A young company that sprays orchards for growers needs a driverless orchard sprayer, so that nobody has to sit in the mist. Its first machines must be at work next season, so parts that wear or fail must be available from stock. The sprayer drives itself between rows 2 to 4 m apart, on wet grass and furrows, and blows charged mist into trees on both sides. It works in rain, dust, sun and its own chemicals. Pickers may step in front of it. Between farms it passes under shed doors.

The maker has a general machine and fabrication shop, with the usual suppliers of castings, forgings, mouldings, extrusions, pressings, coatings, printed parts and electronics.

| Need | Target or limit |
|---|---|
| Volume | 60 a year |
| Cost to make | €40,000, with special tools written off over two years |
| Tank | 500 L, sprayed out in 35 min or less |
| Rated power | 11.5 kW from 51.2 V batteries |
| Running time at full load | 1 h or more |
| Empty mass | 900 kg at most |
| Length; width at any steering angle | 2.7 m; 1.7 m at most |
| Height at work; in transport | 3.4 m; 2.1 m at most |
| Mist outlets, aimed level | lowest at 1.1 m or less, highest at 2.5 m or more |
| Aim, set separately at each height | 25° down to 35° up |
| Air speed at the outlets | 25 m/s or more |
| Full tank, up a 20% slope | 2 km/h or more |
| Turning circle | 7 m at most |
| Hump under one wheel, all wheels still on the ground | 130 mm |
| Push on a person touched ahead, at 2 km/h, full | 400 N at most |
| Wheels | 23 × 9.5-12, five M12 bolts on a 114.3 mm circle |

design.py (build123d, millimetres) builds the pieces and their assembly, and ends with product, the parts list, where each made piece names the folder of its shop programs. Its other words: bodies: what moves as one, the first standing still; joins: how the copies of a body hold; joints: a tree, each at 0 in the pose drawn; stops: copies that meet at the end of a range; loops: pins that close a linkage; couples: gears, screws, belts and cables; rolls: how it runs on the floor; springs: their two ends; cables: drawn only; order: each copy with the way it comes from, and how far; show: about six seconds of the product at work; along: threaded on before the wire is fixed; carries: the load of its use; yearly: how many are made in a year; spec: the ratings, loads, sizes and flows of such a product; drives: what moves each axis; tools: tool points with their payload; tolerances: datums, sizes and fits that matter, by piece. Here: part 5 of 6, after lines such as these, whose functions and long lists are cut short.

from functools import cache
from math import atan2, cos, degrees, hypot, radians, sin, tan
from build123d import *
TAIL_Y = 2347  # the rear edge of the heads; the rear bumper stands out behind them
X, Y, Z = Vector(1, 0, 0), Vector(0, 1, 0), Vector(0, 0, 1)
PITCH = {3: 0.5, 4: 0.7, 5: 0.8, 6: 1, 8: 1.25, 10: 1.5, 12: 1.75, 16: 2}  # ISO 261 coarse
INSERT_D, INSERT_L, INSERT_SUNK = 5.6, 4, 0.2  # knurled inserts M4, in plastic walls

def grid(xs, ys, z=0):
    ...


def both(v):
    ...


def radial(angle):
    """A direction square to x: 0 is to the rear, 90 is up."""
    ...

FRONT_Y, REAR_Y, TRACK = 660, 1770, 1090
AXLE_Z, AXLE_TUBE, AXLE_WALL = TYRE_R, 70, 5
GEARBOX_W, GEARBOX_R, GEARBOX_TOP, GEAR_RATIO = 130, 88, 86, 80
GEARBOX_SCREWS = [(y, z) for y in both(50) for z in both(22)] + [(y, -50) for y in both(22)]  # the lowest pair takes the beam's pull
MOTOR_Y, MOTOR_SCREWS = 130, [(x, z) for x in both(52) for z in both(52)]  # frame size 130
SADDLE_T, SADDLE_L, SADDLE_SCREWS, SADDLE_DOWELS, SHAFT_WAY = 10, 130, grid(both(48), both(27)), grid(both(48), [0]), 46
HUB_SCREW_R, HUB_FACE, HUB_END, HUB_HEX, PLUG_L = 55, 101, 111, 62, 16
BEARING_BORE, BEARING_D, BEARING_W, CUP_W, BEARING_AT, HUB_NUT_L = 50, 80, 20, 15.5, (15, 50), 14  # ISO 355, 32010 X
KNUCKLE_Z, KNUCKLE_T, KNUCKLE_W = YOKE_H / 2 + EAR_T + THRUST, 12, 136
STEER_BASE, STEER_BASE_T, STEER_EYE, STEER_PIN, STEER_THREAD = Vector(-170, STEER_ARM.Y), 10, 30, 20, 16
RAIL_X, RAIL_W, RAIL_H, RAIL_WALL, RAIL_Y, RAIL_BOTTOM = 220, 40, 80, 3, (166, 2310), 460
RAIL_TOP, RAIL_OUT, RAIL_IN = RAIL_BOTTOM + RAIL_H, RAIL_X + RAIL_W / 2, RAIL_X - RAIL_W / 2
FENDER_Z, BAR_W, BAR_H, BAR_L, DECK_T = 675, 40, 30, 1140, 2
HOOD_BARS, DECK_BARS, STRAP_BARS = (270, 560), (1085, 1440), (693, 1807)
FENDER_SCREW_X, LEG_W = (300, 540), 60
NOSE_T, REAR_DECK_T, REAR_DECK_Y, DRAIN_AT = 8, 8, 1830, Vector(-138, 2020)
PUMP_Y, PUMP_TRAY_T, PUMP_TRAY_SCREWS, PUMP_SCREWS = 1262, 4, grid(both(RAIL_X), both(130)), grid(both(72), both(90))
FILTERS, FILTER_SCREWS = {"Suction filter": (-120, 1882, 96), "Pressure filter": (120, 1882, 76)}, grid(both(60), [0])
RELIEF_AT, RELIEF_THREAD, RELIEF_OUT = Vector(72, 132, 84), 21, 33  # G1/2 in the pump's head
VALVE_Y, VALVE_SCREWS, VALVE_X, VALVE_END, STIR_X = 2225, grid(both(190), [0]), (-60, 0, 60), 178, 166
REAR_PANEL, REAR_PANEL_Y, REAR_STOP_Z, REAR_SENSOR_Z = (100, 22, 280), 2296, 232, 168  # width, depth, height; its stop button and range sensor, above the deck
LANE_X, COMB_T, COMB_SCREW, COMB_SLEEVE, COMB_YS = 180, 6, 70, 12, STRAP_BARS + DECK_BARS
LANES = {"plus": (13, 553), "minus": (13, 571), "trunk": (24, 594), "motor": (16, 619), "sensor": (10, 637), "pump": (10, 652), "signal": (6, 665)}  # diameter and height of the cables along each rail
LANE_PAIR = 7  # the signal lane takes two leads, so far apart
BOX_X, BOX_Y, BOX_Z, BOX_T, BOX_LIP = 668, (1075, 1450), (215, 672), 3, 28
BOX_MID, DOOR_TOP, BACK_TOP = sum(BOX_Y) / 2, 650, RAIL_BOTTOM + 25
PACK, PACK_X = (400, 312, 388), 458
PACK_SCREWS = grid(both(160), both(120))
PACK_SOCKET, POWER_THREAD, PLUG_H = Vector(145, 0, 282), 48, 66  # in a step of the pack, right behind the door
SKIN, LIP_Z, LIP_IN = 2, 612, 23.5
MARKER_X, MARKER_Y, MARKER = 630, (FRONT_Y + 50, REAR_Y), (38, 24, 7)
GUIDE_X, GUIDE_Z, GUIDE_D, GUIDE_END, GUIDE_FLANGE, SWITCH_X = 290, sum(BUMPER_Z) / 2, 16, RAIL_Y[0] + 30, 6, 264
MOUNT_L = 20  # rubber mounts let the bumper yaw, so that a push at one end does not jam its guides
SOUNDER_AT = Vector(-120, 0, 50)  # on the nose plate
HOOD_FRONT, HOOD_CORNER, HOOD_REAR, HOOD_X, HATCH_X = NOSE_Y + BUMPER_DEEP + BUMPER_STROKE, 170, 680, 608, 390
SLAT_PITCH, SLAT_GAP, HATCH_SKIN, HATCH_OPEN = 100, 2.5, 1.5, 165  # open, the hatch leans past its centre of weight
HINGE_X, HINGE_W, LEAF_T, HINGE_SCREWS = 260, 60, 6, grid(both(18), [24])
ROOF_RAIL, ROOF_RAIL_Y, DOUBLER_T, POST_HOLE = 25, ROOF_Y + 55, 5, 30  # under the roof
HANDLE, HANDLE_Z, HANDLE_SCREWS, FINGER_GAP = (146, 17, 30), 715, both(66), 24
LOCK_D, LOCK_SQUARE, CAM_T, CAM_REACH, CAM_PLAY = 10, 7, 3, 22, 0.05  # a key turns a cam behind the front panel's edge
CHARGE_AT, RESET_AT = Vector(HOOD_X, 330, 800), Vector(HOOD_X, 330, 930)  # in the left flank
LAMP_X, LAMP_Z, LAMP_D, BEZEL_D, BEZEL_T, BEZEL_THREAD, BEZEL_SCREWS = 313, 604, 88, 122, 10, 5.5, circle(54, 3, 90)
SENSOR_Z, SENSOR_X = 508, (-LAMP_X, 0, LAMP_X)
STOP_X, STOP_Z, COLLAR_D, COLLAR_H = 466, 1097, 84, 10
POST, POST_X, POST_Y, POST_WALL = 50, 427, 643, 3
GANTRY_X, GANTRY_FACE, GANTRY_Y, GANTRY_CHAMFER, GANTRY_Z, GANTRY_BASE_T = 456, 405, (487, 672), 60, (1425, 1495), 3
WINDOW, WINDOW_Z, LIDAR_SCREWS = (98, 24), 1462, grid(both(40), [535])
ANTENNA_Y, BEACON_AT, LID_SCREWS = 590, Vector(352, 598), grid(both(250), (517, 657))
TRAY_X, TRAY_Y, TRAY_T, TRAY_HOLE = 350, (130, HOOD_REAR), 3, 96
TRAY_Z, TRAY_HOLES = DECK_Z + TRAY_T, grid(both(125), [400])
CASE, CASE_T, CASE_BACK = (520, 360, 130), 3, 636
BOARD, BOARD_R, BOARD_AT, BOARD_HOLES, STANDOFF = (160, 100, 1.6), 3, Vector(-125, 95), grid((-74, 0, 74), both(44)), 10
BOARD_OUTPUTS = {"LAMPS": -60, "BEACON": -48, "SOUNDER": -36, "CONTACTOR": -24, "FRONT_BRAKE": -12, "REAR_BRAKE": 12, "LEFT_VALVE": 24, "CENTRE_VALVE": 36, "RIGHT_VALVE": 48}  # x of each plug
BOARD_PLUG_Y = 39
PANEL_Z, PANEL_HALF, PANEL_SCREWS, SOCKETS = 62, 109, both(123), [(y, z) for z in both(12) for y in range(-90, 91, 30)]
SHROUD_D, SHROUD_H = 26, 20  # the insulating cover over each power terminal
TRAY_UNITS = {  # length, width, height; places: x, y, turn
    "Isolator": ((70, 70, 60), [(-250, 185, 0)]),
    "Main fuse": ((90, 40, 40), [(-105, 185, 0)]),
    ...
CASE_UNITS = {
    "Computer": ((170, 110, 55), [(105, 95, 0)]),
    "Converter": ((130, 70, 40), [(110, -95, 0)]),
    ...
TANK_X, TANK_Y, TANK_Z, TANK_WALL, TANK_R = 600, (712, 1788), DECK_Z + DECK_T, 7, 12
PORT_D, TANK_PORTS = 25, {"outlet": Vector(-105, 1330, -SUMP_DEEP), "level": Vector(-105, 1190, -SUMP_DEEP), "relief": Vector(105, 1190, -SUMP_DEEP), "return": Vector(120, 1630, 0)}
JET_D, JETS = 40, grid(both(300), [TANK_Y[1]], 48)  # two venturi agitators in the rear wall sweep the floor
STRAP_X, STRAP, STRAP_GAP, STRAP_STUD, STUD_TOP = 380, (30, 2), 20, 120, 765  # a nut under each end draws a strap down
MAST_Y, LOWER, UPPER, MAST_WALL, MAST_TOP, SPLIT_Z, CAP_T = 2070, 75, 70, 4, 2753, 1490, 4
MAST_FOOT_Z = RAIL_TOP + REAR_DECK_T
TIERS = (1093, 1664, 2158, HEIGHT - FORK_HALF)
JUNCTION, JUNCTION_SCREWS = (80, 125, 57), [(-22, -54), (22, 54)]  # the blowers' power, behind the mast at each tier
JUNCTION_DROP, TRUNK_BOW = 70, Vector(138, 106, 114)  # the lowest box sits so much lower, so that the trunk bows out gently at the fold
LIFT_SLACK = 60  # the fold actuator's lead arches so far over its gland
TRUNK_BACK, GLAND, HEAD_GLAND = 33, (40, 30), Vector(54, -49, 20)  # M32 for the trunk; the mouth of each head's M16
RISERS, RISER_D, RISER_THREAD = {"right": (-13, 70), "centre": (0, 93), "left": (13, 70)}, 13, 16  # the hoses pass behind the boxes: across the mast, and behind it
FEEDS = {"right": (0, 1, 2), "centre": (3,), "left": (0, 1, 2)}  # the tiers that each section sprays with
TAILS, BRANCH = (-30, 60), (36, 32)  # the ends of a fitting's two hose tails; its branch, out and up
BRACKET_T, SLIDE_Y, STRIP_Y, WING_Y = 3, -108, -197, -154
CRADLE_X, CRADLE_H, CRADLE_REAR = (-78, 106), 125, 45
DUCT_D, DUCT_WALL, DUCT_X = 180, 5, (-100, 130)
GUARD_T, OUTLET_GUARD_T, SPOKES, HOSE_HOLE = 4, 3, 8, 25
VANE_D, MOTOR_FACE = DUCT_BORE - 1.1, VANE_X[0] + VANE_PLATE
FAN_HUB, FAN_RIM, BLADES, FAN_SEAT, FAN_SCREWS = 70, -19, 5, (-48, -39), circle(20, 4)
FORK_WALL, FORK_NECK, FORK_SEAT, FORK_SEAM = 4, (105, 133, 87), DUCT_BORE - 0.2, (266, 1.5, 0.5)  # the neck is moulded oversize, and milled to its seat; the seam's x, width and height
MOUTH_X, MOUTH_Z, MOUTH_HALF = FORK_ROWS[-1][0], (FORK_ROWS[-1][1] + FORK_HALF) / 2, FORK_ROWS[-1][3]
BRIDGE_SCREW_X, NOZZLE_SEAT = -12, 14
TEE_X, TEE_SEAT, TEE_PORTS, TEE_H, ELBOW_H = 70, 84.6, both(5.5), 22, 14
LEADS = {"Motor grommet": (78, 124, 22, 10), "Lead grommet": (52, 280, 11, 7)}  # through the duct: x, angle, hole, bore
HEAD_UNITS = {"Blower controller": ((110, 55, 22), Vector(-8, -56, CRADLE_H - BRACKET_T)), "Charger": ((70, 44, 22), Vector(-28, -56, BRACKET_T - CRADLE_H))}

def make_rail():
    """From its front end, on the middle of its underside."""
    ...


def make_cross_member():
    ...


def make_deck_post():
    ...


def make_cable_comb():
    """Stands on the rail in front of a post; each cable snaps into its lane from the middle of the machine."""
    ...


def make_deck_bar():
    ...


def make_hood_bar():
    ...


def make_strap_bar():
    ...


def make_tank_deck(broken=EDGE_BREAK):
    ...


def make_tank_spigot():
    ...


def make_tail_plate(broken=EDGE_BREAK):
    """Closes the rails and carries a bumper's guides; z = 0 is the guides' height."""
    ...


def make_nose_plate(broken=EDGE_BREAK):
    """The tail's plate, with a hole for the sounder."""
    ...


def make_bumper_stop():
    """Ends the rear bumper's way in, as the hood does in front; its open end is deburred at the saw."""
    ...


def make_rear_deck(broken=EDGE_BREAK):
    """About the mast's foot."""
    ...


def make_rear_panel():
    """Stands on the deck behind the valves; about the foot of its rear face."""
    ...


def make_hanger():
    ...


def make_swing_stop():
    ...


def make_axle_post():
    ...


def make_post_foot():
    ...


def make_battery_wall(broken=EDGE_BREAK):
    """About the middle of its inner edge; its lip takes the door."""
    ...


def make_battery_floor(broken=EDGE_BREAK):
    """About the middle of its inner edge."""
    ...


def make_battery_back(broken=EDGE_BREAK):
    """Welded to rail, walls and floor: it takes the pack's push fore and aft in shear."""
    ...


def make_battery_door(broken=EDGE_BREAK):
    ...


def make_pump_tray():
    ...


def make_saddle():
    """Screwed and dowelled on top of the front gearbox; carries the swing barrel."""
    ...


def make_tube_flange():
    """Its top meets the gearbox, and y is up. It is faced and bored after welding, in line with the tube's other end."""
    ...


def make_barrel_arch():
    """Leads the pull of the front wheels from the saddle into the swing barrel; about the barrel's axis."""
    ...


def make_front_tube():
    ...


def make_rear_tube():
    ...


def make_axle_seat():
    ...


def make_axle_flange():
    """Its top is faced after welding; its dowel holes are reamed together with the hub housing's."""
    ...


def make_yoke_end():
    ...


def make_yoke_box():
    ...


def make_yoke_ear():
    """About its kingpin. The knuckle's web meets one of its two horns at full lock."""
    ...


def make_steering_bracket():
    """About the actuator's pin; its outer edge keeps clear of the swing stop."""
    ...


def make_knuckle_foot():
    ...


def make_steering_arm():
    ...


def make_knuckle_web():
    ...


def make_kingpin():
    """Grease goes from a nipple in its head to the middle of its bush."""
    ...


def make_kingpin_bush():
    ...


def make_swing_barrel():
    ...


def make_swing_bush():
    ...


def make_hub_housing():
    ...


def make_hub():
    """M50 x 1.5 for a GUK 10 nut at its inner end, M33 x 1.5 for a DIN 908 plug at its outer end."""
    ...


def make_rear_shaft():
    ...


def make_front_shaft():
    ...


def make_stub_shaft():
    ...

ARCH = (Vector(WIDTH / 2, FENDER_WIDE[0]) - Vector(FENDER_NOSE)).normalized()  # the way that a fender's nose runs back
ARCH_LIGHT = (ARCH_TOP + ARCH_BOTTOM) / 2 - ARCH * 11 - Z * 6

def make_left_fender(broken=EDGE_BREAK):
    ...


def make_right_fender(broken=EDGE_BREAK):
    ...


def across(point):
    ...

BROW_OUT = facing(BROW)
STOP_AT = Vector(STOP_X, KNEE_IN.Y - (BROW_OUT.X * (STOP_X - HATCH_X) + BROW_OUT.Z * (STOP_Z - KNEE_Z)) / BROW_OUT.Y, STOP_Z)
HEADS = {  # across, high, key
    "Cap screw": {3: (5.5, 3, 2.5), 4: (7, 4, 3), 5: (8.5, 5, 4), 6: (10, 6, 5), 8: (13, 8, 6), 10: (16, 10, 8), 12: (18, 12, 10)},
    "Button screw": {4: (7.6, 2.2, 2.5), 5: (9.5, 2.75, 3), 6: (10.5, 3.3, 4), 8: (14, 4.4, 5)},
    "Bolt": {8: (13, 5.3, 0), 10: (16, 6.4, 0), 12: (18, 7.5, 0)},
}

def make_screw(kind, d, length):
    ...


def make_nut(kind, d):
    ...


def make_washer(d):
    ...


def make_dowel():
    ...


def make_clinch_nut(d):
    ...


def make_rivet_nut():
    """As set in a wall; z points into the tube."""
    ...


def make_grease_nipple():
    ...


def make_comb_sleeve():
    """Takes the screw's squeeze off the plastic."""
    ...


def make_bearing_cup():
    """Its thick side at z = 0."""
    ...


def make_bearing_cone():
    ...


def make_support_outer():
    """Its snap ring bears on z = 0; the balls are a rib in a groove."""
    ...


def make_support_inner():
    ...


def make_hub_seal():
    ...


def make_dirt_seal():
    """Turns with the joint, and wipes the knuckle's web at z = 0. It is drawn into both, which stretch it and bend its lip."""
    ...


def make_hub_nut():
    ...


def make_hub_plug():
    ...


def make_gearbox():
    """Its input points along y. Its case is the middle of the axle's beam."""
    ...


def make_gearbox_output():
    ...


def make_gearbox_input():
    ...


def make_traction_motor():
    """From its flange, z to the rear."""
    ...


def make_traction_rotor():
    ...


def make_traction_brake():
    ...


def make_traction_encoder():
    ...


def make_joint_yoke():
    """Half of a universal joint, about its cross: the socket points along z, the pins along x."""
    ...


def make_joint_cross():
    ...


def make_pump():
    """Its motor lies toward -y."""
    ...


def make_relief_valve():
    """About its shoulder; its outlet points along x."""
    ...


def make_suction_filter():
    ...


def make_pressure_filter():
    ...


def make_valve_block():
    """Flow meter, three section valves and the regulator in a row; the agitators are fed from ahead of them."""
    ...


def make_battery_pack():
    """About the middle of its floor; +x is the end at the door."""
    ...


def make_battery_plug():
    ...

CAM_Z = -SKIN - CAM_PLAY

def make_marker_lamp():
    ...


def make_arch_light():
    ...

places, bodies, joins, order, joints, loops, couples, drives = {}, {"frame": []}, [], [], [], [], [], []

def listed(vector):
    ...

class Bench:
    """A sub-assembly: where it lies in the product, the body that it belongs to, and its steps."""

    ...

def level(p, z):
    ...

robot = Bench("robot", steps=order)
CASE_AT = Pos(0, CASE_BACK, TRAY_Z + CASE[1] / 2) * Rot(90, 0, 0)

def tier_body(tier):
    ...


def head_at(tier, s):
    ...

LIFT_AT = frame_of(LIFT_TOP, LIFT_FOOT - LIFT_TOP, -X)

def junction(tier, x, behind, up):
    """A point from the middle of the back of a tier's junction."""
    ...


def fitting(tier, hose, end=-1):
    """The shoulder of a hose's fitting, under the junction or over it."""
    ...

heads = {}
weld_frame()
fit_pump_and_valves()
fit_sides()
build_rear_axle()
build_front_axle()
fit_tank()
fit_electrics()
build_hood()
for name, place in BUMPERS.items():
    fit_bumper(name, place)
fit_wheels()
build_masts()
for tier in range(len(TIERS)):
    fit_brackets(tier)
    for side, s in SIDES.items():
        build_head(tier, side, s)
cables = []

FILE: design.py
LEAD, PLUS, POWER, HOSE, PALE = "black rubber", "#c0281e rubber", "#e2701c rubber", "#2b3a4a rubber", "#b9bdc1 rubber"


def cable(d, finish, *way):
    """Runs through corners, each rounded to four diameters where there is room. A name among them is the body of the corners after it."""
    corners, body = [], "frame"
    for item in way:
        if isinstance(item, str):
            body = item
        else:
            corners.append((body, Vector(item)))
    legs = [b - a for (_, a), (_, b) in zip(corners, corners[1:])]
    turns = [0, *[tan(radians(a.get_angle(b) / 2)) for a, b in zip(legs, legs[1:])], 0]
    through = [(*corners[0], legs[0])]
    for k, (body, corner) in enumerate(corners[1:-1], 1):
        reach = turns[k] * min(4 * d, *[(legs[j].length - 1) / (turns[j] + turns[j + 1] + 1e-6) for j in (k - 1, k)])
        through += [(body, corner - legs[k - 1].normalized() * reach, legs[k - 1]), (body, corner + legs[k].normalized() * reach, legs[k])][reach < 0.5:]
    through.append((*corners[-1], legs[-1]))
    cables.append({"d": d, "finish": finish, "through": [[body, listed(p), listed(heading.normalized())] for body, p, heading in through]})


def terminal(name, end, k=0):
    """The top of one of the two posts of a unit on the tray."""
    (length, wide, high), spots = TRAY_UNITS[name]
    x, y, turn = spots[k]
    return (Pos(x, y, TRAY_Z + high + SHROUD_H) * Rot(0, 0, turn) * Pos(end * (length - SHROUD_D) / 2, 0)).position


def unit_top(name, x=0, y=0, k=0):
    size, spots = TRAY_UNITS[name]
    return Vector(spots[k][0] + x, spots[k][1] + y, TRAY_Z + size[2])


def on_board(x, y, high=9):
    return Vector(BOARD_AT.X + x, BOARD_AT.Y + y, STANDOFF + BOARD[2] + high)


def on_unit(name, x=0, y=0):
    size, spots = CASE_UNITS[name]
    return Vector(spots[0][0] + x, spots[0][1] + y, CASE_T + size[2])


in_box = Bench("control box", CASE_AT).point
free_sockets = {s: sorted(SOCKETS) for s in both(1)}
free_terminals = {"relay": [on_unit("Safety relay", x, y) for y in (-42, -34, -26, -18) for x in (-14, 0, 14)], "computer": [on_unit("Computer", 74, y) for y in range(-18, 45, 9)]}
PLUGS = {name: on_board(x, -BOARD_PLUG_Y) for name, x in BOARD_OUTPUTS.items()} | {"sensors": on_board(24, BOARD_PLUG_Y), "radio": on_unit("Radio", 30)}
PLUGS |= {"converter plus": on_unit("Converter", -55, 28), "converter minus": on_unit("Converter", -47, 20)}


def socket(s, *ends, top=False):
    """Wires the next free socket on one side of the control box, from below or from above, to its ends inside. Returns it, and the corner in front of it."""
    up, across_box = free_sockets[s].pop(-1 if top else 0)
    inner, height = Vector(s * (CASE[0] / 2 - 14), up, PANEL_Z + across_box), CASE[2] - 6 - len(free_sockets[s])
    for name in ends:
        end, rise = free_terminals[name].pop() if name in free_terminals else PLUGS[name], inner - X * s * (22 - across_box / 2)
        cable(4, LEAD, *[in_box(p) for p in (inner, rise, level(rise, height), level(end, height), end)])
    at = in_box(inner + X * s * 32)
    return [at, at + X * s * (42 + 0.25 * (90 + up * (-1 if top else 1)))]


free_slots = {s: [Vector(s * x, y) for x, y in ((26, -16), (28, 6), (-4, -24), (6, 2), (-20, 2), (10, 30), (-4, 30), (-20, 24), (-30, -16), (-34, 12))] for s in both(1)}


def down_tray(s, above, below):
    """The next free way through the grommet on one side."""
    at = TRAY_HOLES[s > 0] + free_slots[s].pop(0)
    return [level(at, above), level(at, below)]


def lane(s, name, y):
    return Vector(s * LANE_X, y, LANES[name][1])


def into_lane(s, name, above):
    """Down through the tray, and over to the combs."""
    return [*down_tray(s, above, LANES[name][1]), lane(s, name, HOOD_BARS[1])]


def gland(tier, end):
    return junction(tier, 0, TRUNK_BACK, end * (JUNCTION[1] / 2 + GLAND[1]))

def wire_power():
    floor = BOX_Z[0] + BOX_T
    for s in both(1):
        for y, name, finish, end, height in ((-9, "plus", PLUS, terminal("Isolator", -1), 880), (9, "minus", LEAD, terminal("Bus block", 1), 860)):
            start, plug = end + Y * 4 * s, Vector(s * (PACK_X + PACK_SOCKET.X), BOX_MID + y, floor + PACK_SOCKET.Z + PLUG_H)
            over = Vector(s * (RAIL_OUT - 8), plug.Y, floor + PACK[2] + 34)
            cable(LANES[name][0], finish, start, level(start, height), *into_lane(s, name, height), lane(s, name, plug.Y - 110), level(over - Y * 40, LANES[name][1]), over, level(plug, over.Z), plug)
    for one, other in (("Isolator", "Main fuse"), ("Main fuse", "Contactor"), ("Contactor", "Bus block")):
        a, b = terminal(one, 1), terminal(other, -1)
        cable(17, PLUS, a, level(a, 856), level(b, 856), b)
    for end, finish, b in ((-1, PLUS, unit_top("Main fuse", -8, 8)), (1, LEAD, unit_top("Bus block", -40, -22))):
        a, run = CHARGE_AT + Vector(-44, -8 * end), 244 - 7 * end
        cable(10, finish, a, a - X * 50, (420, run, 792), (b.X, run, 792), level(b, 792), b)
    bus = unit_top("Bus block", 0, 35) - Z * 18
    inverters = [unit_top("Inverter", 0, -75, k) for k in (0, 1)]
    cable(14, POWER, bus - X * 62, bus + Vector(-62, 47), (inverters[0].X, bus.Y + 47, bus.Z), level(inverters[0], bus.Z))
    cable(14, POWER, (inverters[1].X, bus.Y, bus.Z), level(inverters[1], bus.Z))
    a, b = unit_top("Bus block", -30, 20), terminal("Pump driver", -1)
    cable(10, POWER, a, level(a, 812), level(b, 812), b)
    plug, height = socket(-1, "converter plus", "converter minus"), 802
    for end, finish, b in ((1, PLUS, unit_top("Main fuse", 8, 8)), (-1, LEAD, terminal("Bus block", 1) + X * 9)):
        aside = Vector(-2, 2) * end
        out, run = plug[1] + aside, 280 - aside.Y
        cable(4, finish, plug[0] + Y * aside.Y, out, (out.X, run, height), (b.X, run, height), level(b, height), b)

    a, end = unit_top("Bus block", 10, 15), gland(0, -1)
    cable(LANES["trunk"][0], LEAD, a, level(a, 930), *into_lane(1, "trunk", 930), lane(1, "trunk", end.Y), level(end, 800), end)
    a = terminal("Pump driver", 1)
    cable(10, POWER, a, level(a, 815), *into_lane(1, "pump", 815), over := lane(1, "pump", PUMP_Y - 150), over - X * LANE_X, (0, over.Y, RAIL_BOTTOM + 144))
    screw = Vector(-FENDER_SCREW_X[0], STRAP_BARS[1], FENDER_Z - SKIN - HEADS["Button screw"][8][1])
    cable(5, LEAD, screw, screw - Z * 60, level(screw + Vector(-30, 90), 2.5), level(screw + Vector(-30, 190), 2.5))


def wire_axles():
    for k, (s, axle_y, back, body) in enumerate(((-1, FRONT_Y, 1, "front axle"), (1, REAR_Y, -1, "frame"))):
        on_motor = lambda along_it, up: Vector(0, axle_y + back * (MOTOR_Y + along_it), AXLE_Z + up)
        for name, inset, finish, end, start in (("motor", 0, POWER, on_motor(125, 74), [a := terminal("Inverter", 1, k), level(a, 850)]),
                                                ("signal", 0, LEAD, on_motor(216, 29), [a := unit_top("Inverter", -s * 30, 62, k), level(a, 825)]),
                                                ("signal", LANE_PAIR, LEAD, on_motor(185, 59), socket(s, "REAR_BRAKE" if k else "FRONT_BRAKE"))):
            *way, near = into_lane(s, name, over := max(start[1].Z, terminal("Inverter", 1).Z + 14))
            aside, turn = [(start[1].X, 490, over)] * (start[1].Y > 500), (COMB_YS[0] + 90 if back > 0 else DECK_BARS[1] + 20 - 20 * (name == "signal"))
            near, drop = near - X * s * inset, Vector(s * (120 - inset), end.Y if back > 0 else turn + 60, near.Z)
            cable(LANES[name][0], finish, *start, *aside, *way, near, (near.X, turn, near.Z), drop, body, *[level(drop, AXLE_Z + 140)] * (back < 0), level(end, AXLE_Z + 140), end)
        plug, end = socket(s, "computer", "relay"), unit_top("Inverter", s * 30, 62, k)
        cable(6, LEAD, *plug, level(end, plug[1].Z), end)
    plug, end = socket(-1, "computer"), Vector(STEER_BASE.X + 70, FRONT_Y + STEER_BASE.Y - 60, AXLE_Z + KNUCKLE_Z - STEER_EYE / 2 + 35)
    feed = unit_top("Bus block", -10, 0)
    for d, finish, start, end in ((6, LEAD, [*plug, (plug[1].X, 480, plug[1].Z)], end + X * 10), (8, POWER, [feed, level(feed, 895)], end - X * 10)):
        cable(d, finish, *start, *down_tray(-1, start[1].Z, 560), (end.X + 70, 400, 500), "steering cylinder", end + Z * 50, end)
    plug, end = socket(-1, "sensors"), level(TANK_PORTS["level"] - X * 15, LANES["sensor"][1])
    cable(5, LEAD, *plug, (plug[1].X, 470, plug[1].Z), *into_lane(-1, "sensor", plug[1].Z), lane(-1, "sensor", end.Y), end)
    plug, end = socket(1, "LEFT_VALVE", "CENTRE_VALVE", "RIGHT_VALVE", "sensors"), Vector(VALVE_END, VALVE_Y, MAST_FOOT_Z + 45)
    cable(10, LEAD, *plug, (plug[1].X, 480, plug[1].Z), *into_lane(1, "sensor", plug[1].Z), lane(1, "sensor", VALVE_Y - 215), (220, VALVE_Y - 155, 630), (220, VALVE_Y - 90, end.Z), (220, VALVE_Y, end.Z), end)
    plug, button, sensor = socket(-1, "relay", "sensors"), Vector(0, REAR_PANEL_Y - 38, MAST_FOOT_Z + REAR_STOP_Z), Vector(0, REAR_PANEL_Y - 26, MAST_FOOT_Z + REAR_SENSOR_Z)
    cable(8, LEAD, *plug, (plug[1].X, 462, plug[1].Z), *into_lane(-1, "pump", plug[1].Z), lane(-1, "pump", VALVE_Y - 215), (-215, VALVE_Y - 70, button.Z - 50), button - X * 215, button - X * 10.5)
    cable(4, LEAD, button - Z * 10.5, level(button, sensor.Z), sensor)
    for s, way in ((1, [button + X * 10.5]), (-1, [button + Z * 10.5, button + Z * 26])):
        switch = Vector(s * SWITCH_X, sum(RAIL_Y) - GUIDE_END + 52, GUIDE_Z)
        beside, behind = Vector(switch.X, button.Y, way[-1].Z), switch + Y * 26
        cable(5, LEAD, *way, beside, level(beside, 490), level(behind, 490), behind, switch)
    plug, end = socket(-1, "SOUNDER"), SOUNDER_AT + Vector(0, RAIL_Y[0], GUIDE_Z)
    cable(5, LEAD, *plug, (plug[1].X, 454, plug[1].Z), *down_tray(-1, plug[1].Z, 560), end + Y * 60, end)
    for end, ends in ((unit_top("Contactor", 0, 20), ("CONTACTOR", "relay")), (unit_top("Bus block", 40, 20), ("computer",))):
        plug = socket(1, *ends)
        cable(5, LEAD, *plug, (plug[1].X, 300, plug[1].Z), level(end, plug[1].Z), end)
    a, b = unit_top("Inverter", 30, -62), unit_top("Pump driver", -28, -62)
    cable(5, LEAD, a, level(a, 805), level(b, 805), b)


def wire_hood():
    for s in both(1):
        lamp, out = Vector(s * LAMP_X, HOOD_FRONT + 48, LAMP_Z), Vector(s * BROW_OUT.X, BROW_OUT.Y, BROW_OUT.Z)
        post, under = Vector(s * POST_X, POST_Y), GANTRY_Z[1] - 14
        aloft = [("BEACON", [level(BEACON_AT, under - 28), level(BEACON_AT, under)], 6), ("radio", [(0, ANTENNA_Y, under - 28), (0, ANTENNA_Y, under)], -6)]
        for end, ending, aside in aloft if s > 0 else [("computer", [(0, 620, WINDOW_Z), (0, GANTRY_Y[0] + 62, WINDOW_Z)], 0)]:
            plug, way_up = socket(s, end, top=True), post + Y * aside
            cable(5, LEAD, *plug, level(way_up, plug[1].Z + 90), level(way_up, Vector(ending[0]).Z), *ending)
        plug, button = socket(s, "relay", top=True), Vector(s * STOP_X, STOP_AT.Y, STOP_Z) - out * 45
        cable(6, LEAD, *plug, (plug[1].X, 370, plug[1].Z), button - out * 60, button)
        switch = Vector(s * SWITCH_X, GUIDE_END - 52, GUIDE_Z)
        ahead = switch - Y * 26
        low = [("LAMPS", [lamp + Y * 40, lamp]), ("sensors", [(s * LAMP_X, HOOD_FRONT + 72, SENSOR_Z), (s * LAMP_X, HOOD_FRONT + 26, SENSOR_Z)]),
               ("relay", [(s * 380, ahead.Y + 4, 560), (s * 345, ahead.Y, 470), ahead + Z * 40, ahead, switch])]
        low += [("computer", [(0, HOOD_FRONT + 82, 640), (0, HOOD_FRONT + 42, 600), (0, HOOD_FRONT + 42, SENSOR_Z), (0, HOOD_FRONT + 22, SENSOR_Z)])] * (s < 0)
        for k, (end, ending) in enumerate(low):
            plug, x = socket(s, end, top=True), s * (370 + 7 * k)
            cable(5, LEAD, *plug, (x, 450, plug[1].Z), (x, 200, 820), (x, 200, 655), *ending)

        arch, inward = Vector(s * ARCH_LIGHT.X, ARCH_LIGHT.Y, ARCH_LIGHT.Z), Vector(-s * ARCH.Y, ARCH.X)
        cable(3, LEAD, lamp + X * s * 18, lamp + Vector(s * 18, 140), (s * 630, 280, LAMP_Z), arch + inward * 18 + Z * 40, arch + inward * 18, arch + inward * 4)
        plug, side, run = socket(s, "LAMPS"), s * (BAR_L / 2 + 10), FENDER_Z + 4
        front, rear = [Vector(s * (MARKER_X - MARKER[0] / 2), y, run) for y in MARKER_Y]
        cable(3, LEAD, *plug, (side - s * 40, plug[1].Y, 730), (side, HOOD_REAR - 25, run + 16), (side, front.Y - 2, run), front - Y * 2)
        cable(3, LEAD, front + Y * 2, (side, front.Y + 2, run), (side, rear.Y, run), rear)
    plug, end = socket(1, "relay"), RESET_AT - X * 44
    cable(5, LEAD, *plug, end - X * 90, end)


def wire_control_box():
    for d, finish, one, other, height in ((6, PLUS, on_unit("Converter", -55, 10), on_board(-59, 40, 12), 90), (5, PLUS, on_board(-53, 0, 12), on_unit("Safety relay", 0, 30), 122),
                                          (4, LEAD, PLUGS["sensors"] + X * 8, on_unit("Safety relay", 14, 38), 112), (4, LEAD, on_unit("Radio", -35, -16), on_unit("Safety relay", 14, 22), 112),
                                          (5, LEAD, on_board(58, BOARD_PLUG_Y), on_unit("Computer", -74, 30), 85), (5, PLUS, on_unit("Converter", 55, 10), on_unit("Computer", 74, -30), 85),
                                          (4, LEAD, on_unit("Computer", -74, -30), on_unit("Radio", -35), 80), (4, LEAD, on_unit("Computer", -74, 0), on_unit("Inertial sensor"), 100)):
        cable(d, finish, *[in_box(p) for p in (one, level(one, height), level(other, height), other)])


def plumb():
    port, (outlet, relief, back) = MAST_FOOT_Z + 45, [TANK_PORTS[name] + Z * (TANK_Z - 32) for name in ("outlet", "relief", "return")]
    (sx, sy, sd), (px, py, pd) = FILTERS.values()
    suction, pressure, pump = sy - sd / 2 - 12, pd / 2 + 12, Vector(36, PUMP_Y + 180, RAIL_BOTTOM + 110)
    cable(25, HOSE, outlet, level(outlet, port - 60), (sx - 18, outlet.Y + 190, port), (sx - 18, suction, port))
    cable(25, HOSE, (sx + 18, suction, port), (sx + 18, suction - 40, port), (-pump.X, pump.Y + 200, pump.Z), across(pump))
    cable(20, HOSE, (DRAIN_AT.X, sy + sd / 2 + 12, port), level(DRAIN_AT, port), level(DRAIN_AT, RAIL_BOTTOM))
    spill = RELIEF_AT + Vector(RELIEF_OUT, PUMP_Y - 36, RAIL_BOTTOM)
    cable(20, HOSE, spill, level(relief, spill.Z), relief)
    cable(20, HOSE, pump, pump + Y * 60, (px + 20, back.Y - 40, pump.Z), (px, py - pressure - 40, port), (px, py - pressure, port))
    cable(20, HOSE, (px, py + pressure, port), (px, VALVE_Y - 26, port))
    cable(20, HOSE, (px, VALVE_Y - 36, port + 60), (px, py + 150, port + 60), (55, py + 50, 640), (55, py - 70, 640), (70, back.Y + 110, port + 14), level(back, port + 14), back)
    for s, jet in zip(both(1), JETS):
        start, end = Vector(s * STIR_X, VALVE_Y, MAST_FOOT_Z + 84), jet + Vector(0, 32, TANK_Z)
        cable(16, HOSE, start, level(start, end.Z), end + Y * 120, end)
    for valve, name in zip(VALVE_X, RISERS):
        start, end = Vector(valve, VALVE_Y, MAST_FOOT_Z + 164), fitting(0, name) + Z * TAILS[0]
        cable(RISER_D, HOSE, start, start + Z * 40, end - Z * 80, end)


def run_up_the_mast():
    """Between the first two tiers everything swings out in a loop, which the fold takes up."""
    for tier in range(len(TIERS) - 1):
        runs = [(LANES["trunk"][0], LEAD, gland(tier, 1), gland(tier + 1, -1), 4 * LANES["trunk"][0], TRUNK_BOW + Y * gland(0, 1).Y)]
        runs += [(RISER_D, HOSE, fitting(tier, name, -1 if tier else 1) + Z * TAILS[1], fitting(tier + 1, name) + Z * TAILS[0], 50, Vector(3 * x + 20, TAIL_Y - 8, -5))
                 for name, (x, behind) in RISERS.items() if tier < FEEDS[name][-1]]
        for d, finish, a, b, straight, out in runs:
            loop = [a + Z * straight, level(out, a.Z + out.Z), "upper mast", level(out, b.Z - out.Z), b - Z * straight] * (tier == 0)
            cable(d, finish, tier_body(tier), a, *loop, b)
    a, end = junction(1, -30, 30, JUNCTION[1] / 2), (LIFT_AT * Pos(250, -26, 18)).position
    beside, top = -UPPER / 2 - 9, end.Z + LIFT_SLACK
    cable(7, PALE, "upper mast", a, a + Z * 30, (beside, a.Y, top), (beside, MAST_Y + 5, top), (beside, MAST_Y - 40, end.Z), "fold cylinder", end + Y * 28, end)


def wire_head(tier, s):
    b, mast = heads[tier, s], tier_body(tier)
    bracket = Bench("bracket", head_at(tier, s))
    hose = next(name for name, (x, behind) in RISERS.items() if tier in FEEDS[name] and x * s >= 0)
    elbow = Vector(TEE_X, -11.5, -DUCT_D / 2 - ELBOW_H)
    for up, finish, start in ((1, LEAD, junction(tier, s * HEAD_GLAND.X, HEAD_GLAND.Z, HEAD_GLAND.Y)), (-1, HOSE, fitting(tier, hose) + Vector(s * BRANCH[0], 0, BRANCH[1]))):
        z = -30 - s * up * 5
        behind_wing = [(-180 - 7 * up, WING_Y + 7.5, z), (-80, WING_Y + 7.5, z), (-45, -160, -s * up * 8), (-12, -135, -s * up * 10)]
        rise = [start + Vector(s * 17, -10 - 10 * up, JUNCTION_DROP + 12 - 28 * up)] * (tier == 0)
        fixed = [start, start + X * s * 17, *rise, *[bracket.point(s * x, y, height) for x, y, height in behind_wing]]
        inside = [(0, -96, 28), (-8, -72, 74), (-8, -72, CRADLE_H - 25)] if up > 0 else [(6, -96, -28), (20, -84, -62), elbow - Y * 45, elbow]
        cable(8, finish, mast, *fixed, b.name, *[b.point(p) for p in inside])
    motor, charge = [lambda r, x=x, angle=angle: X * x + radial(angle) * r for x, angle, hole, bore in LEADS.values()]
    runs = [(10, POWER, [motor(132) - X * 31, motor(132), motor(50), motor(21) - X * 10]),
            (3, LEAD, [(-50, -72, CRADLE_H - 25), (-50, -72, 82), (-74, -92.5, 45), (-74, -92.5, -45), (-50, -72, -82), (-50, -72, 25 - CRADLE_H)])]
    for up, port in zip(both(1), TEE_PORTS):
        tail, shift = Vector(MOUTH_X + NOZZLE_SEAT - 34, 0, up * MOUTH_Z), X * up * 1.7
        through_guard = lambda y, z: [(x, y, z) for x in (FORK_NECK[0] - 17, FORK_NECK[0] + 14)]
        branch = [(170, 0, up * 45), (262, 0, up * 98), tail - X * 30]
        runs.append((6, HOSE, [(TEE_X, port, TEE_H - TEE_SEAT), (TEE_X, port, -45), *through_guard(up * 3, 0), *branch, tail]))
        runs.append((3, PLUS, [(-4 + 2 * up, -34, charge(115).Z), charge(115) + shift, charge(55) + shift, (FORK_NECK[0] - 20, 9, -22), *through_guard(0, up * 5),
                               *[Vector(p) + Y * 6 for p in branch], tail + Vector(12, 4.6)]))
    for d, finish, way in runs:
        cable(d, finish, b.name, *[b.point(p) for p in way])


wire_power()
wire_axles()
wire_hood()
wire_control_box()
plumb()
run_up_the_mast()
for tier, s in heads:
    wire_head(tier, s)

# What the pieces are

WHITE, BLUE, DARK, BLACK, SILVER = "#f1f2f4 paint", "#0a63c9 paint", "#2e3638 paint", "#232a2d paint", "#c6cad0 paint"
BLACK_PLASTIC, GREY_PLASTIC = "#232a2d plastic", "#8b9196 plastic"
S235, S355, DC01, STAINLESS = "mild steel S235", "structural steel S355", "steel DC01", "stainless steel 304"
SHEET_ALLOY, BAR_ALLOY = "aluminium 5052-H32", "aluminium 6061-T6"
MADE = [  # material, finish, pieces
    (S235, DARK, "Rail, Cross member, Deck post, Deck bar, Hood bar, Strap bar, Tank spigot, Nose plate, Tail plate, Bumper stop, Rear deck, Swing stop, Axle post, Post foot, Battery wall, Battery back, Battery floor, Battery door, Pump tray, Rear panel"),
    (S355, DARK, "Tank deck, Saddle, Barrel arch, Hanger, Tube flange, Front tube, Rear tube, Axle seat, Axle flange, Yoke end, Yoke box, Yoke ear, Steering bracket, Swing barrel, Knuckle web, Knuckle foot, Track arm, Steering arm, Hub housing"),
    ("steel C45", "zinc steel", "Hub, Track rod"),
    ("alloy steel 42CrMo4", "blackened steel", "Rear shaft, Front shaft, Stub shaft, Kingpin"),
    ("alloy steel 42CrMo4", "steel", "Swing pin"),
    ("phosphor bronze", "bronze", "Kingpin bush, Swing bush, Guide bush"),
    (S235, "zinc steel", "Pin cap, Pin keeper, Stop disc, Electrics tray, Tank strap"),
    (STAINLESS, "stainless steel", "Guide rod, Bumper spring, Fold pin, Swing shim, Neck ring, Hose bracket"),
    ("stainless steel 420", "stainless steel", "Lug pin, Foot pin"),
    (DC01, DARK, "Left fender, Right fender"),
    (S355, "#e01b1b paint", "Bumper"),
    (DC01, WHITE, "Front panel, Left cheek, Right cheek, Left flank, Right flank, Roof, Bulkhead, Gantry bar, Gantry base, Gantry lid, Top gutter, Slope gutter, Side gutter, Hatch sill"),
    (S235, WHITE, "Gantry post, Hatch stop, Roof rail, Post doubler"),
    (SHEET_ALLOY, BLUE, "Hatch skin, Slat, Top slat, Bottom slat"),
    (SHEET_ALLOY, "#b9bdc1 paint", "Control box, Control lid"),
    (BAR_ALLOY, "aluminium", "Lamp bezel"),
    ("acetal (POM)", "#eeeeee plastic", "Stop collar, Fold bush, Eye spacer"),
    ("acetal (POM)", BLACK_PLASTIC, "Pivot ring, Cable comb"),
    ("foam", "black rubber", "Lid gasket"),
    ("PA12", "#eceef0 plastic", "Antenna housing"),
    ("HDPE", "#0f57b5 plastic", "Tank"),
    (S235, SILVER, "Mast foot, Mast gusset, Mast cap, Hinge cheek, Lug cheek, Lug face, Fold barrel, Tier pad, Lower sleeve, Upper sleeve"),
    (S355, SILVER, "Lower mast, Upper mast"),
    (S355, BLACK, "Left wing, Right wing, Wing rib, Left aim bracket, Right aim bracket"),
    (SHEET_ALLOY, BLACK, "Cradle, Cradle wall, Guard, Outlet guard"),
    ("aluminium 1050-H14", BLACK, "Bell mouth"),
    (BAR_ALLOY, BLACK, "Duct"),
    ("PA6-GF30", BLACK_PLASTIC, "Vane ring, Impeller, Nozzle bridge"),
    ("HDPE", BLACK_PLASTIC, "Fork"),
    ("FR4", "green plastic", "Controller board"),
]


def tapped(d, points, way, depth, pitch=None, male=False):
    return [{"male": male, "d": d, "pitch": pitch or PITCH[d], "from": listed(Vector(p)), "to": listed(Vector(p) + way * depth)} for p in points]


def stem(d, start, way, length, pitch=None):
    return tapped(d, [start], way, length, pitch, True)


def bought(name, grams, finish, material="steel", threads=(), **more):
    return {"bought": name, "grams": grams, "finish": finish, "material": material, **({"threads": list(threads)} if threads else {}), **more}


ORIGIN = (0, 0, 0)
GEARBOX, MOTOR = "axle gearbox 80:1 with differential, 1100 N m, hexagon outputs 25, load-bearing case of ductile iron with piloted sides", "brushless traction motor 48 V 2 kW 2000 rpm with 24 V spring-applied brake 12 N m and encoder"
BEARING, JOINT, ROD_END = "tapered roller bearing 32010 X, 50 x 80 x 20", "universal joint 700 N m, 40 deg, hexagon bores 25", "rod end M12 ISO 12240-4"
STEERING = "linear actuator 48 V 500 W, 6 kN, stroke 160, ball screw with holding brake, spherical bearings in both eyes, CAN driver and stroke sensor"
LIFT = "linear actuator 48 V 500 W, 10 kN at 16 mm/s, stroke 250, self-locking screw that holds 18 kN, CAN driver and limit switches"
SUPPORT, LOCK = "sealed ball bearing 206 with snap ring, hexagon bore 25, 62 x 16", "pull handle 146 with a quarter-turn cylinder lock, which clicks in at both ends"
WHEEL, BLOWER, HINGE = "wheel 23 x 9.5-12, lugged tyre on a steel rim", "brushless blower motor 48 V 750 W 9000 rpm, potted, two sealed ball bearings", f"friction hinge 8 N m with a stop at {HATCH_OPEN} deg"
BOUGHT = {
    "Gearbox": bought(GEARBOX, 12500, DARK, "cast iron", tapped(8, [(x, MOTOR_Y, z) for x, z in MOTOR_SCREWS], -Y, 16) + tapped(12, [p + Z * GEARBOX_TOP for p in SADDLE_SCREWS], -Z, 28)
                      + [t for s in both(1) for t in tapped(10, [(s * GEARBOX_W / 2, y, z) for y, z in GEARBOX_SCREWS], X * -s, 20)]),
    "Gearbox input": bought(GEARBOX, 450, "steel"),
    "Gearbox output": bought(GEARBOX, 780, "steel"),
    "Traction motor": bought(MOTOR, 7800, BLACK, "aluminium"),
    "Traction rotor": bought(MOTOR, 3200, "steel"),
    "Traction brake": bought(MOTOR, 2400, "zinc steel"),
    "Traction encoder": bought(MOTOR, 200, BLACK_PLASTIC, "PA6"),
    "Bearing cup": bought(BEARING, 140, "steel"),
    "Bearing cone": bought(BEARING, 230, "steel"),
    "Support outer": bought(SUPPORT, 130, "steel"),
    "Support inner": bought(SUPPORT, 90, "steel"),
    "Insert": bought(f"knurled insert M4 x {INSERT_L} for plastics", 0.4, "brass", "brass", tapped(4, [ORIGIN], Z, INSERT_L)),
    "Hub seal": bought("shaft seal 60 x 80 x 8 with dust lip, ISO 6194", 30, "black rubber", "rubber NBR"),
    "Hub nut": bought("lock nut GUK 10, M50x1.5, with nylon insert", 170, "steel", threads=tapped(BEARING_BORE, [ORIGIN], Z, HUB_NUT_L, 1.5)),
    "Dirt seal": bought("V-ring VA-45", 6, "black rubber", "rubber NBR"),
    "Grease nipple": bought("grease nipple M6x1, DIN 71412", 3, "zinc steel", threads=stem(6, ORIGIN, -Z, 5.5)),
    "Rivet nut": bought("countersunk rivet nut M8", 6, "zinc steel", threads=tapped(8, [Z * 6], Z, 9), set=True),
    "Comb sleeve": bought(f"spacer sleeve for M8, {COMB_T} long, for a hole of {COMB_SLEEVE}", 3, "stainless steel", "stainless steel"),
    "Bumper mount": bought("rubber mount 25 x 20 between steel ends, M6 female and male", 28, "black rubber", threads=tapped(6, [ORIGIN], Z, 8) + stem(6, Z * MOUNT_L, Z, 10)),
    "Hub plug": bought("screw plug M33x1.5 DIN 908 with sealing face", 115, "zinc steel", threads=stem(33, ORIGIN, -Z, PLUG_L, 1.5)),
    "Inner yoke": bought(JOINT, 420, "blackened steel"),
    "Outer yoke": bought(JOINT, 420, "blackened steel"),
    "Joint cross": bought(JOINT, 160, "steel"),
    "Rod end": bought(ROD_END, 70, "zinc steel", threads=stem(12, X * 22, X, 32)),
    "Rod end ball": bought(ROD_END, 22, "steel"),
    "Shoulder screw": bought("shoulder screw 20 x 30 M16, ISO 7379", 175, "blackened steel", threads=stem(STEER_THREAD, Z * -STEER_EYE, -Z, 22)),
    "Steering actuator": bought(STEERING, 6200, DARK, "aluminium"),
    "Steering rod": bought(STEERING, 1100, "chrome"),
    "Steering ball": bought(STEERING, 40, "steel"),
    "Fold actuator": bought(LIFT, 5600, "#d3d4dc paint", "aluminium"),
    "Fold rod": bought(LIFT, 1200, "chrome"),
    "Tyre": bought(WHEEL, 11500, "#202527 rubber", "rubber NR"),
    "Rim": bought(WHEEL, 6500, "#9aa0a4 paint"),
    "Battery pack": bought("LiFePO4 battery pack 51.2 V 160 Ah with BMS, fuse and thermistors", 74000, "#474d52 paint", threads=tapped(8, PACK_SCREWS, Z, 16) + stem(POWER_THREAD, PACK_SOCKET, Z, 16, 1.5)),
    "Battery plug": bought("sealed two-pole battery plug 200 A with a coupling ring", 260, "#e2701c plastic", "PA6-GF30", tapped(POWER_THREAD, [ORIGIN], Z, 18, 1.5)),
    "Pump": bought("diaphragm pump 35 L/min 10 bar with accumulator and 48 V 750 W motor", 15000, "#b3261e paint", "aluminium", tapped(RELIEF_THREAD, [RELIEF_AT], -X, 16, 1.814)),
    "Relief valve": bought("relief valve G1/2, set to 8 bar, 40 L/min", 380, "brass", "brass", stem(RELIEF_THREAD, ORIGIN, -Z, 14, 1.814)),
    "Suction filter": bought("suction filter 25 mm, 50 mesh, with a three-way valve: spray, shut, drain", 900, BLACK_PLASTIC, "PP"),
    "Pressure filter": bought("pressure filter 13 mm, 80 mesh", 600, BLACK_PLASTIC, "PP"),
    "Valve block": bought("sprayer valve set 24 V 36 W: three section valves, regulator, two agitator outlets, flow meter and pressure sensor", 4200, BLACK_PLASTIC, "PA6-GF30"),
    "Tank fitting": bought("spin-weld tank fitting with hose tail", 40, BLACK_PLASTIC, "HDPE"),
    "Return fitting": bought("spin-weld tank fitting with check valve and hose tail", 50, BLACK_PLASTIC, "HDPE"),
    "Level sensor": bought("spin-weld hydrostatic level sensor 24 V", 120, BLACK_PLASTIC, "HDPE"),
    "Agitator": bought("spin-weld venturi agitator, jet 2.5, 5.5 L/min at 3 bar", 80, BLACK_PLASTIC, "HDPE"),
    "Lid ring": bought("spin-weld tank ring 200", 260, "#0f57b5 plastic", "HDPE", stem(200, Z * -12, Z, 26, 6)),
    "Tank lid": bought("vented tank lid 200", 330, "#0a4aa6 plastic", "PP", tapped(200, [Z * -12], Z, 26, 6)),
    "Strainer": bought("basket strainer 160", 180, GREY_PLASTIC, "PP"),
    "Blower motor": bought(BLOWER, 620, "aluminium", "aluminium", tapped(4, [(MOTOR_FACE, p.X, p.Y) for p in FAN_SCREWS], X, 9)),
    "Blower shaft": bought(BLOWER, 240, "steel", threads=stem(8, X * FAN_SEAT[0], -X, 14)),
    "Blower controller": bought("potted brushless controller 48 V 35 A, CAN", 260, BLACK, "aluminium", tapped(4, grid(both(HEAD_UNITS["Blower controller"][0][0] / 2 - 10), [0]), Z, 9)),
    "Charger": bought("potted high-voltage module 48 V to 12 kV, 0.2 mA", 130, BLACK_PLASTIC, "PBT-GF30", tapped(4, grid(both(HEAD_UNITS["Charger"][0][0] / 2 - 10), [0]), Z, 9)),
    "Nozzle": bought("ceramic hollow-cone nozzle 1.1 L/min at 3 bar, with electrode and anti-drip valve", 22, BLACK_PLASTIC, "acetal (POM)", stem(12, ORIGIN, -Z, 22)),
    "Hose tee": bought("push-fit branch 2 x 6 on a stem M12x1", 9, BLACK_PLASTIC, "acetal (POM)", stem(12, ORIGIN, -Z, 14, 1)),
    "Hose elbow": bought("push-fit swivel elbow 8, female M12x1", 7, BLACK_PLASTIC, "acetal (POM)", tapped(12, [ORIGIN], Z, 10, 1)),
    **{name: bought(f"bulkhead hose fitting M16x1, tail 9: {kind}", grams, BLACK_PLASTIC, "PP", stem(RISER_THREAD, ORIGIN, -Z, 8, 1)) for name, kind, grams in (
        ("Hose union", "straight", 20), ("Riser tee", "tee with a tap, push-fit 8", 30), ("End elbow", "elbow with a tap, push-fit 8", 28), ("End tee", "tee with two taps, push-fit 8", 38))},
    "Tier junction": bought("junction box 125 x 80 x 57, IP66, with two studs M8, terminals, blade fuses 25 A and glands", 480, BLACK_PLASTIC, "PC"),
    "Star knob": bought("star knob 40 with stud M8 x 15, DIN 6336", 28, BLACK_PLASTIC, threads=stem(8, ORIGIN, -Z, 15)),
    "Clamp nut": bought("self-clinching nut M8", 5, "stainless steel", "stainless steel", tapped(8, [Z * -2.2], Z, 7.7)),
    "Isolator": bought("battery isolator switch 60 V 400 A, sealed, with terminal covers", 450, "#b3261e plastic", "PA6-GF30"),
    "Main fuse": bought("sealed fuse box 80 V: 355 A main, 80 A charging, 15 A controls, with terminal covers", 250, BLACK_PLASTIC, "PBT-GF30"),
    "Contactor": bought("sealed contactor 60 V 400 A, coil 24 V 6 W, with precharge, mirror contact and terminal covers", 700, "#dedede plastic", "PBT-GF30"),
    "Bus block": bought("covered bus bars 400 A with eight branch fuses", 1100, BLACK_PLASTIC, "PBT-GF30"),
    "Charge socket": bought("charging socket 60 V 80 A with cap, IP67", 180, GREY_PLASTIC, "PC", stem(POWER_THREAD, ORIGIN, -Z, 16, 1.5)),
    "Socket nut": bought("panel nut M48x1.5", 8, BLACK_PLASTIC, "PA6", tapped(POWER_THREAD, [ORIGIN], Z, 7, 1.5)),
    "Inverter": bought("traction inverter 48 V 150 A peak, CAN, with safe torque off", 1700, "aluminium", "aluminium"),
    "Pump driver": bought("motor driver 48 V 40 A, CAN", 900, "aluminium", "aluminium"),
    "Computer": bought("fanless navigation computer 24 V 40 W", 1500, BLACK, "aluminium"),
    "Converter": bought("DC converter 48 V to 24 V 300 W", 900, "aluminium", "aluminium"),
    "Radio": bought("RTK satellite receiver with radio modem and radio stop, 24 V 5 W", 250, "#2a5caa paint", "aluminium"),
    "Safety relay": bought("programmable two-channel safety relay 24 V 3 W, CAN, with speed and tilt limits, monitored manual reset and a feedback loop", 300, "#f0c400 plastic", "PA6"),
    "Inertial sensor": bought("safety-rated inertial sensor 24 V 1 W, CAN", 80, "#e2701c paint", "aluminium"),
    "Socket panel": bought("gasketed connector panel with fourteen keyed sockets", 420, BLACK_PLASTIC, "PA6-GF30"),
    "Tray grommet": bought(f"grommet for a hole of {TRAY_HOLE}", 25, "black rubber", "rubber EPDM"),
    "Roof grommet": bought(f"grommet for a hole of {POST_HOLE} in sheet of {SKIN}", 4, "black rubber", "rubber EPDM"),
    "Gantry grommet": bought(f"grommet for a hole of {POST_HOLE} in sheet of {GANTRY_BASE_T}", 5, "black rubber", "rubber EPDM"),
    "Hose grommet": bought(f"grommet for a hole of {HOSE_HOLE} in sheet of {OUTLET_GUARD_T}", 3, "black rubber", "rubber EPDM"),
    "Lead grommet": bought("grommet for a hole of 11", 0.6, "black rubber", "rubber EPDM"),
    "Motor grommet": bought("split grommet for a hole of 22 and a lead of 10", 3, "black rubber", "rubber EPDM"),
    "Side seal": bought("edge seal of EPDM sponge with mastic in its grip, cut to 530", 55, "black rubber", "foam"),
    "Cross seal": bought("edge seal of EPDM sponge with mastic in its grip, cut to 726", 75, "black rubber", "foam"),
    "Switch nut": bought("panel nut M12x1", 4, "stainless steel", "stainless steel", tapped(12, [ORIGIN], Z, 4, 1)),
    "Headlamp": bought("LED headlamp 90 mm, 24 V 15 W", 330, "#f4f6fa plastic", "PC"),
    "Range sensor": bought("ultrasonic range sensor M18, 24 V", 30, BLACK_PLASTIC, "PBT-GF30", stem(18, ORIGIN, -Z, 26, 1)),
    "Camera": bought("camera M18, 24 V 2 W", 30, GREY_PLASTIC, "PC", stem(18, ORIGIN, -Z, 22, 1)),
    "Sensor nut": bought("panel nut M18x1", 6, "zinc steel", threads=tapped(18, [ORIGIN], Z, 4, 1)),
    "Stop button": bought("emergency stop switch 22 mm, two break contacts", 70, "#e01b1b plastic", "PA6", stem(22, ORIGIN, -Z, 16, 1)),
    "Reset switch": bought("key switch 22 mm with spring return, one make contact", 70, BLACK_PLASTIC, "PA6", stem(22, ORIGIN, -Z, 16, 1)),
    "Sounder": bought("sealed warning sounder 24 V 6 W, 97 dB, stud M8", 190, BLACK_PLASTIC, "PA6-GF30", stem(8, ORIGIN, -Z, 8)),
    "Button nut": bought("panel nut M22x1", 4, BLACK_PLASTIC, "PA6", tapped(22, [ORIGIN], Z, 6, 1)),
    "Bumper switch": bought("inductive safety sensor M12, 24 V", 30, "stainless steel", "stainless steel", stem(12, ORIGIN, Z, 50, 1)),
    "Hinge leaf": bought(HINGE, 75, "stainless steel", "stainless steel", tapped(5, [p - Z * SKIN for p in HINGE_SCREWS], -Z, LEAF_T)),
    "Hinge flap": bought(HINGE, 50, "stainless steel", "stainless steel"),
    "Hatch handle": bought(LOCK, 55, "#3c4446 plastic", "PA6-GF30", tapped(4, grid(HANDLE_SCREWS, [0]), Z, 9)),
    "Lock barrel": bought(LOCK, 20, "stainless steel", "stainless steel", tapped(4, [Z * (CAM_Z - CAM_T + 0.2)], Z, 9.8)),
    "Lock cam": bought("ramped cam for a quarter-turn lock, reach 22, square 7", 9, "stainless steel", "stainless steel"),
    "Lidar": bought("solid-state lidar 24 V 10 W, Ethernet", 420, "#15191c plastic", "aluminium", tapped(4, [p + Vector(0, -GANTRY_Y[0], GANTRY_Z[1] - SKIN - WINDOW_Z) for p in LIDAR_SCREWS], -Z, 9)),
    "Antenna": bought("satellite and radio antenna, M12 stud", 180, "#eceef0 plastic", "ASA", stem(12, ORIGIN, -Z, 14)),
    "Beacon": bought("red LED beacon 24 V 6 W, M12 stud", 260, "#f00c0c plastic", "PC", stem(12, ORIGIN, -Z, 14)),
    "Marker lamp": bought("self-adhesive LED marker lamp 24 V 0.5 W", 10, "#dfe3ee plastic", "PC"),
    "Arch light": bought("self-adhesive LED strip 24 V 2 W", 12, "#dfe9f5 plastic", "PC"),
    "Dowel": {"bought": "ISO2338 8x20"},
    "Clip": {"bought": "DIN6799 12"},
    "Strap stud": {"bought": f"ROD M8x{STRAP_STUD}"},
    "Standoff": {"bought": f"STANDOFF M3x{STANDOFF}"},
}
STANDARDS = {"Cap screw": "ISO4762", "Button screw": "ISO7380", "Bolt": "ISO4017", "Tapping screw": "TAPPING", "Lock nut": "ISO7040", "Thin nut": "ISO4035", "Washer": "ISO7089", "Clinch nut": "CLINCH", "Stud": "STUD"}
pieces = {name: {"folder": name.lower().replace(" ", "_"), "material": material, "finish": finish} for material, finish, names in MADE for name in names.split(", ")} | BOUGHT
for name in places.keys() - pieces.keys():
    kind, _, size = name.rpartition(" ")
    pieces[name] = {"bought": f"{STANDARDS[kind]} {size}"}
pieces = {name: pieces[name] for name in places}


def copies(name, piece):
    return [place * piece for place in places[name]]


if __name__ == "__main__":
    assembly = Compound(children=[
        *copies("Rail", make_rail()),  # Rail
        *copies("Cross member", make_cross_member()),  # Cross member
        *copies("Nose plate", make_nose_plate()),  # Nose plate
        *copies("Tail plate", make_tail_plate()),  # Tail plate
        *copies("Bumper stop", make_bumper_stop()),  # Bumper stop
        *copies("Rear deck", make_rear_deck()),  # Rear deck
        *copies("Rear panel", make_rear_panel()),  # Rear panel
        *copies("Hanger", make_hanger()),  # Hanger
        *copies("Swing stop", make_swing_stop()),  # Swing stop
        *copies("Axle post", make_axle_post()),  # Axle post
        *copies("Post foot", make_post_foot()),  # Post foot
        *copies("Deck post", make_deck_post()),  # Deck post
        *copies("Hood bar", make_hood_bar()),  # Hood bar
        *copies("Deck bar", make_deck_bar()),  # Deck bar
        *copies("Strap bar", make_strap_bar()),  # Strap bar
        *copies("Battery wall", make_battery_wall()),  # Battery wall
        *copies("Battery back", make_battery_back()),  # Battery back
        *copies("Battery floor", make_battery_floor()),  # Battery floor
        *copies("Tank deck", make_tank_deck()),  # Tank deck
        *copies("Tank spigot", make_tank_spigot()),  # Tank spigot
        *copies("Rivet nut", make_rivet_nut()),  # Rivet nut
        *copies("Cable comb", make_cable_comb()),  # Cable comb
        *copies("Comb sleeve", make_comb_sleeve()),  # Comb sleeve
        *copies("Washer M8", make_washer(8)),  # Washer M8
        *copies("Button screw M8x25", make_screw("Button screw", 8, 25)),  # Button screw M8x25
        *copies("Clinch nut M6", make_clinch_nut(6)),  # Clinch nut M6
        *copies("Pump tray", make_pump_tray()),  # Pump tray
        *copies("Pump", make_pump()),  # Pump
        *copies("Relief valve", make_relief_valve()),  # Relief valve
        *copies("Cap screw M8x20", make_screw("Cap screw", 8, 20)),  # Cap screw M8x20

        *copies("Lock nut M8", make_nut("Lock nut", 8)),  # Lock nut M8
        *copies("Suction filter", make_suction_filter()),  # Suction filter
        *copies("Cap screw M6x12", make_screw("Cap screw", 6, 12)),  # Cap screw M6x12
        *copies("Pressure filter", make_pressure_filter()),  # Pressure filter
        *copies("Valve block", make_valve_block()),  # Valve block
        *copies("Left fender", make_left_fender()),  # Left fender
        *copies("Marker lamp", make_marker_lamp()),  # Marker lamp
        *copies("Arch light", make_arch_light()),  # Arch light
        *copies("Button screw M8x20", make_screw("Button screw", 8, 20)),  # Button screw M8x20
        *copies("Battery pack", make_battery_pack()),  # Battery pack
        *copies("Battery plug", make_battery_plug()),  # Battery plug
        *copies("Bolt M8x16", make_screw("Bolt", 8, 16)),  # Bolt M8x16
        *copies("Battery door", make_battery_door()),  # Battery door
        *copies("Button screw M6x10", make_screw("Button screw", 6, 10)),  # Button screw M6x10
        *copies("Right fender", make_right_fender()),  # Right fender
        *copies("Saddle", make_saddle()),  # Saddle
        *copies("Tube flange", make_tube_flange()),  # Tube flange
        *copies("Rear tube", make_rear_tube()),  # Rear tube
        *copies("Axle seat", make_axle_seat()),  # Axle seat
        *copies("Axle flange", make_axle_flange()),  # Axle flange
        *copies("Gearbox", make_gearbox()),  # Gearbox
        *copies("Gearbox input", make_gearbox_input()),  # Gearbox input
        *copies("Gearbox output", make_gearbox_output()),  # Gearbox output
        *copies("Traction motor", make_traction_motor()),  # Traction motor
        *copies("Traction rotor", make_traction_rotor()),  # Traction rotor
        *copies("Traction brake", make_traction_brake()),  # Traction brake
        *copies("Traction encoder", make_traction_encoder()),  # Traction encoder
        *copies("Cap screw M8x25", make_screw("Cap screw", 8, 25)),  # Cap screw M8x25
        *copies("Hub housing", make_hub_housing()),  # Hub housing
        *copies("Dowel", make_dowel()),  # Dowel
        *copies("Bearing cup", make_bearing_cup()),  # Bearing cup
        *copies("Bearing cone", make_bearing_cone()),  # Bearing cone
        *copies("Hub seal", make_hub_seal()),  # Hub seal
        *copies("Hub", make_hub()),  # Hub
        *copies("Hub nut", make_hub_nut()),  # Hub nut
        *copies("Cap screw M10x30", make_screw("Cap screw", 10, 30)),  # Cap screw M10x30
        *copies("Rear shaft", make_rear_shaft()),  # Rear shaft
        *copies("Hub plug", make_hub_plug()),  # Hub plug
        *copies("Bolt M12x25", make_screw("Bolt", 12, 25)),  # Bolt M12x25
        *copies("Front tube", make_front_tube()),  # Front tube
        *copies("Swing barrel", make_swing_barrel()),  # Swing barrel
        *copies("Barrel arch", make_barrel_arch()),  # Barrel arch
        *copies("Steering bracket", make_steering_bracket()),  # Steering bracket
        *copies("Yoke end", make_yoke_end()),  # Yoke end
        *copies("Yoke box", make_yoke_box()),  # Yoke box
        *copies("Yoke ear", make_yoke_ear()),  # Yoke ear
        *copies("Kingpin bush", make_kingpin_bush()),  # Kingpin bush
        *copies("Support outer", make_support_outer()),  # Support outer
        *copies("Support inner", make_support_inner()),  # Support inner
        *copies("Swing bush", make_swing_bush()),  # Swing bush
        *copies("Grease nipple", make_grease_nipple()),  # Grease nipple
        *copies("Knuckle web", make_knuckle_web()),  # Knuckle web
        *copies("Steering arm", make_steering_arm()),  # Steering arm
        *copies("Knuckle foot", make_knuckle_foot()),  # Knuckle foot
        *copies("Front shaft", make_front_shaft()),  # Front shaft
        *copies("Inner yoke", make_joint_yoke()),  # Inner yoke
        *copies("Joint cross", make_joint_cross()),  # Joint cross
        *copies("Outer yoke", make_joint_yoke()),  # Outer yoke
        *copies("Dirt seal", make_dirt_seal()),  # Dirt seal
        *copies("Kingpin", make_kingpin()),  # Kingpin
        *copies("Cap screw M6x16", make_screw("Cap screw", 6, 16)),  # Cap screw M6x16
        *copies("Stub shaft", make_stub_shaft()),  # Stub shaft
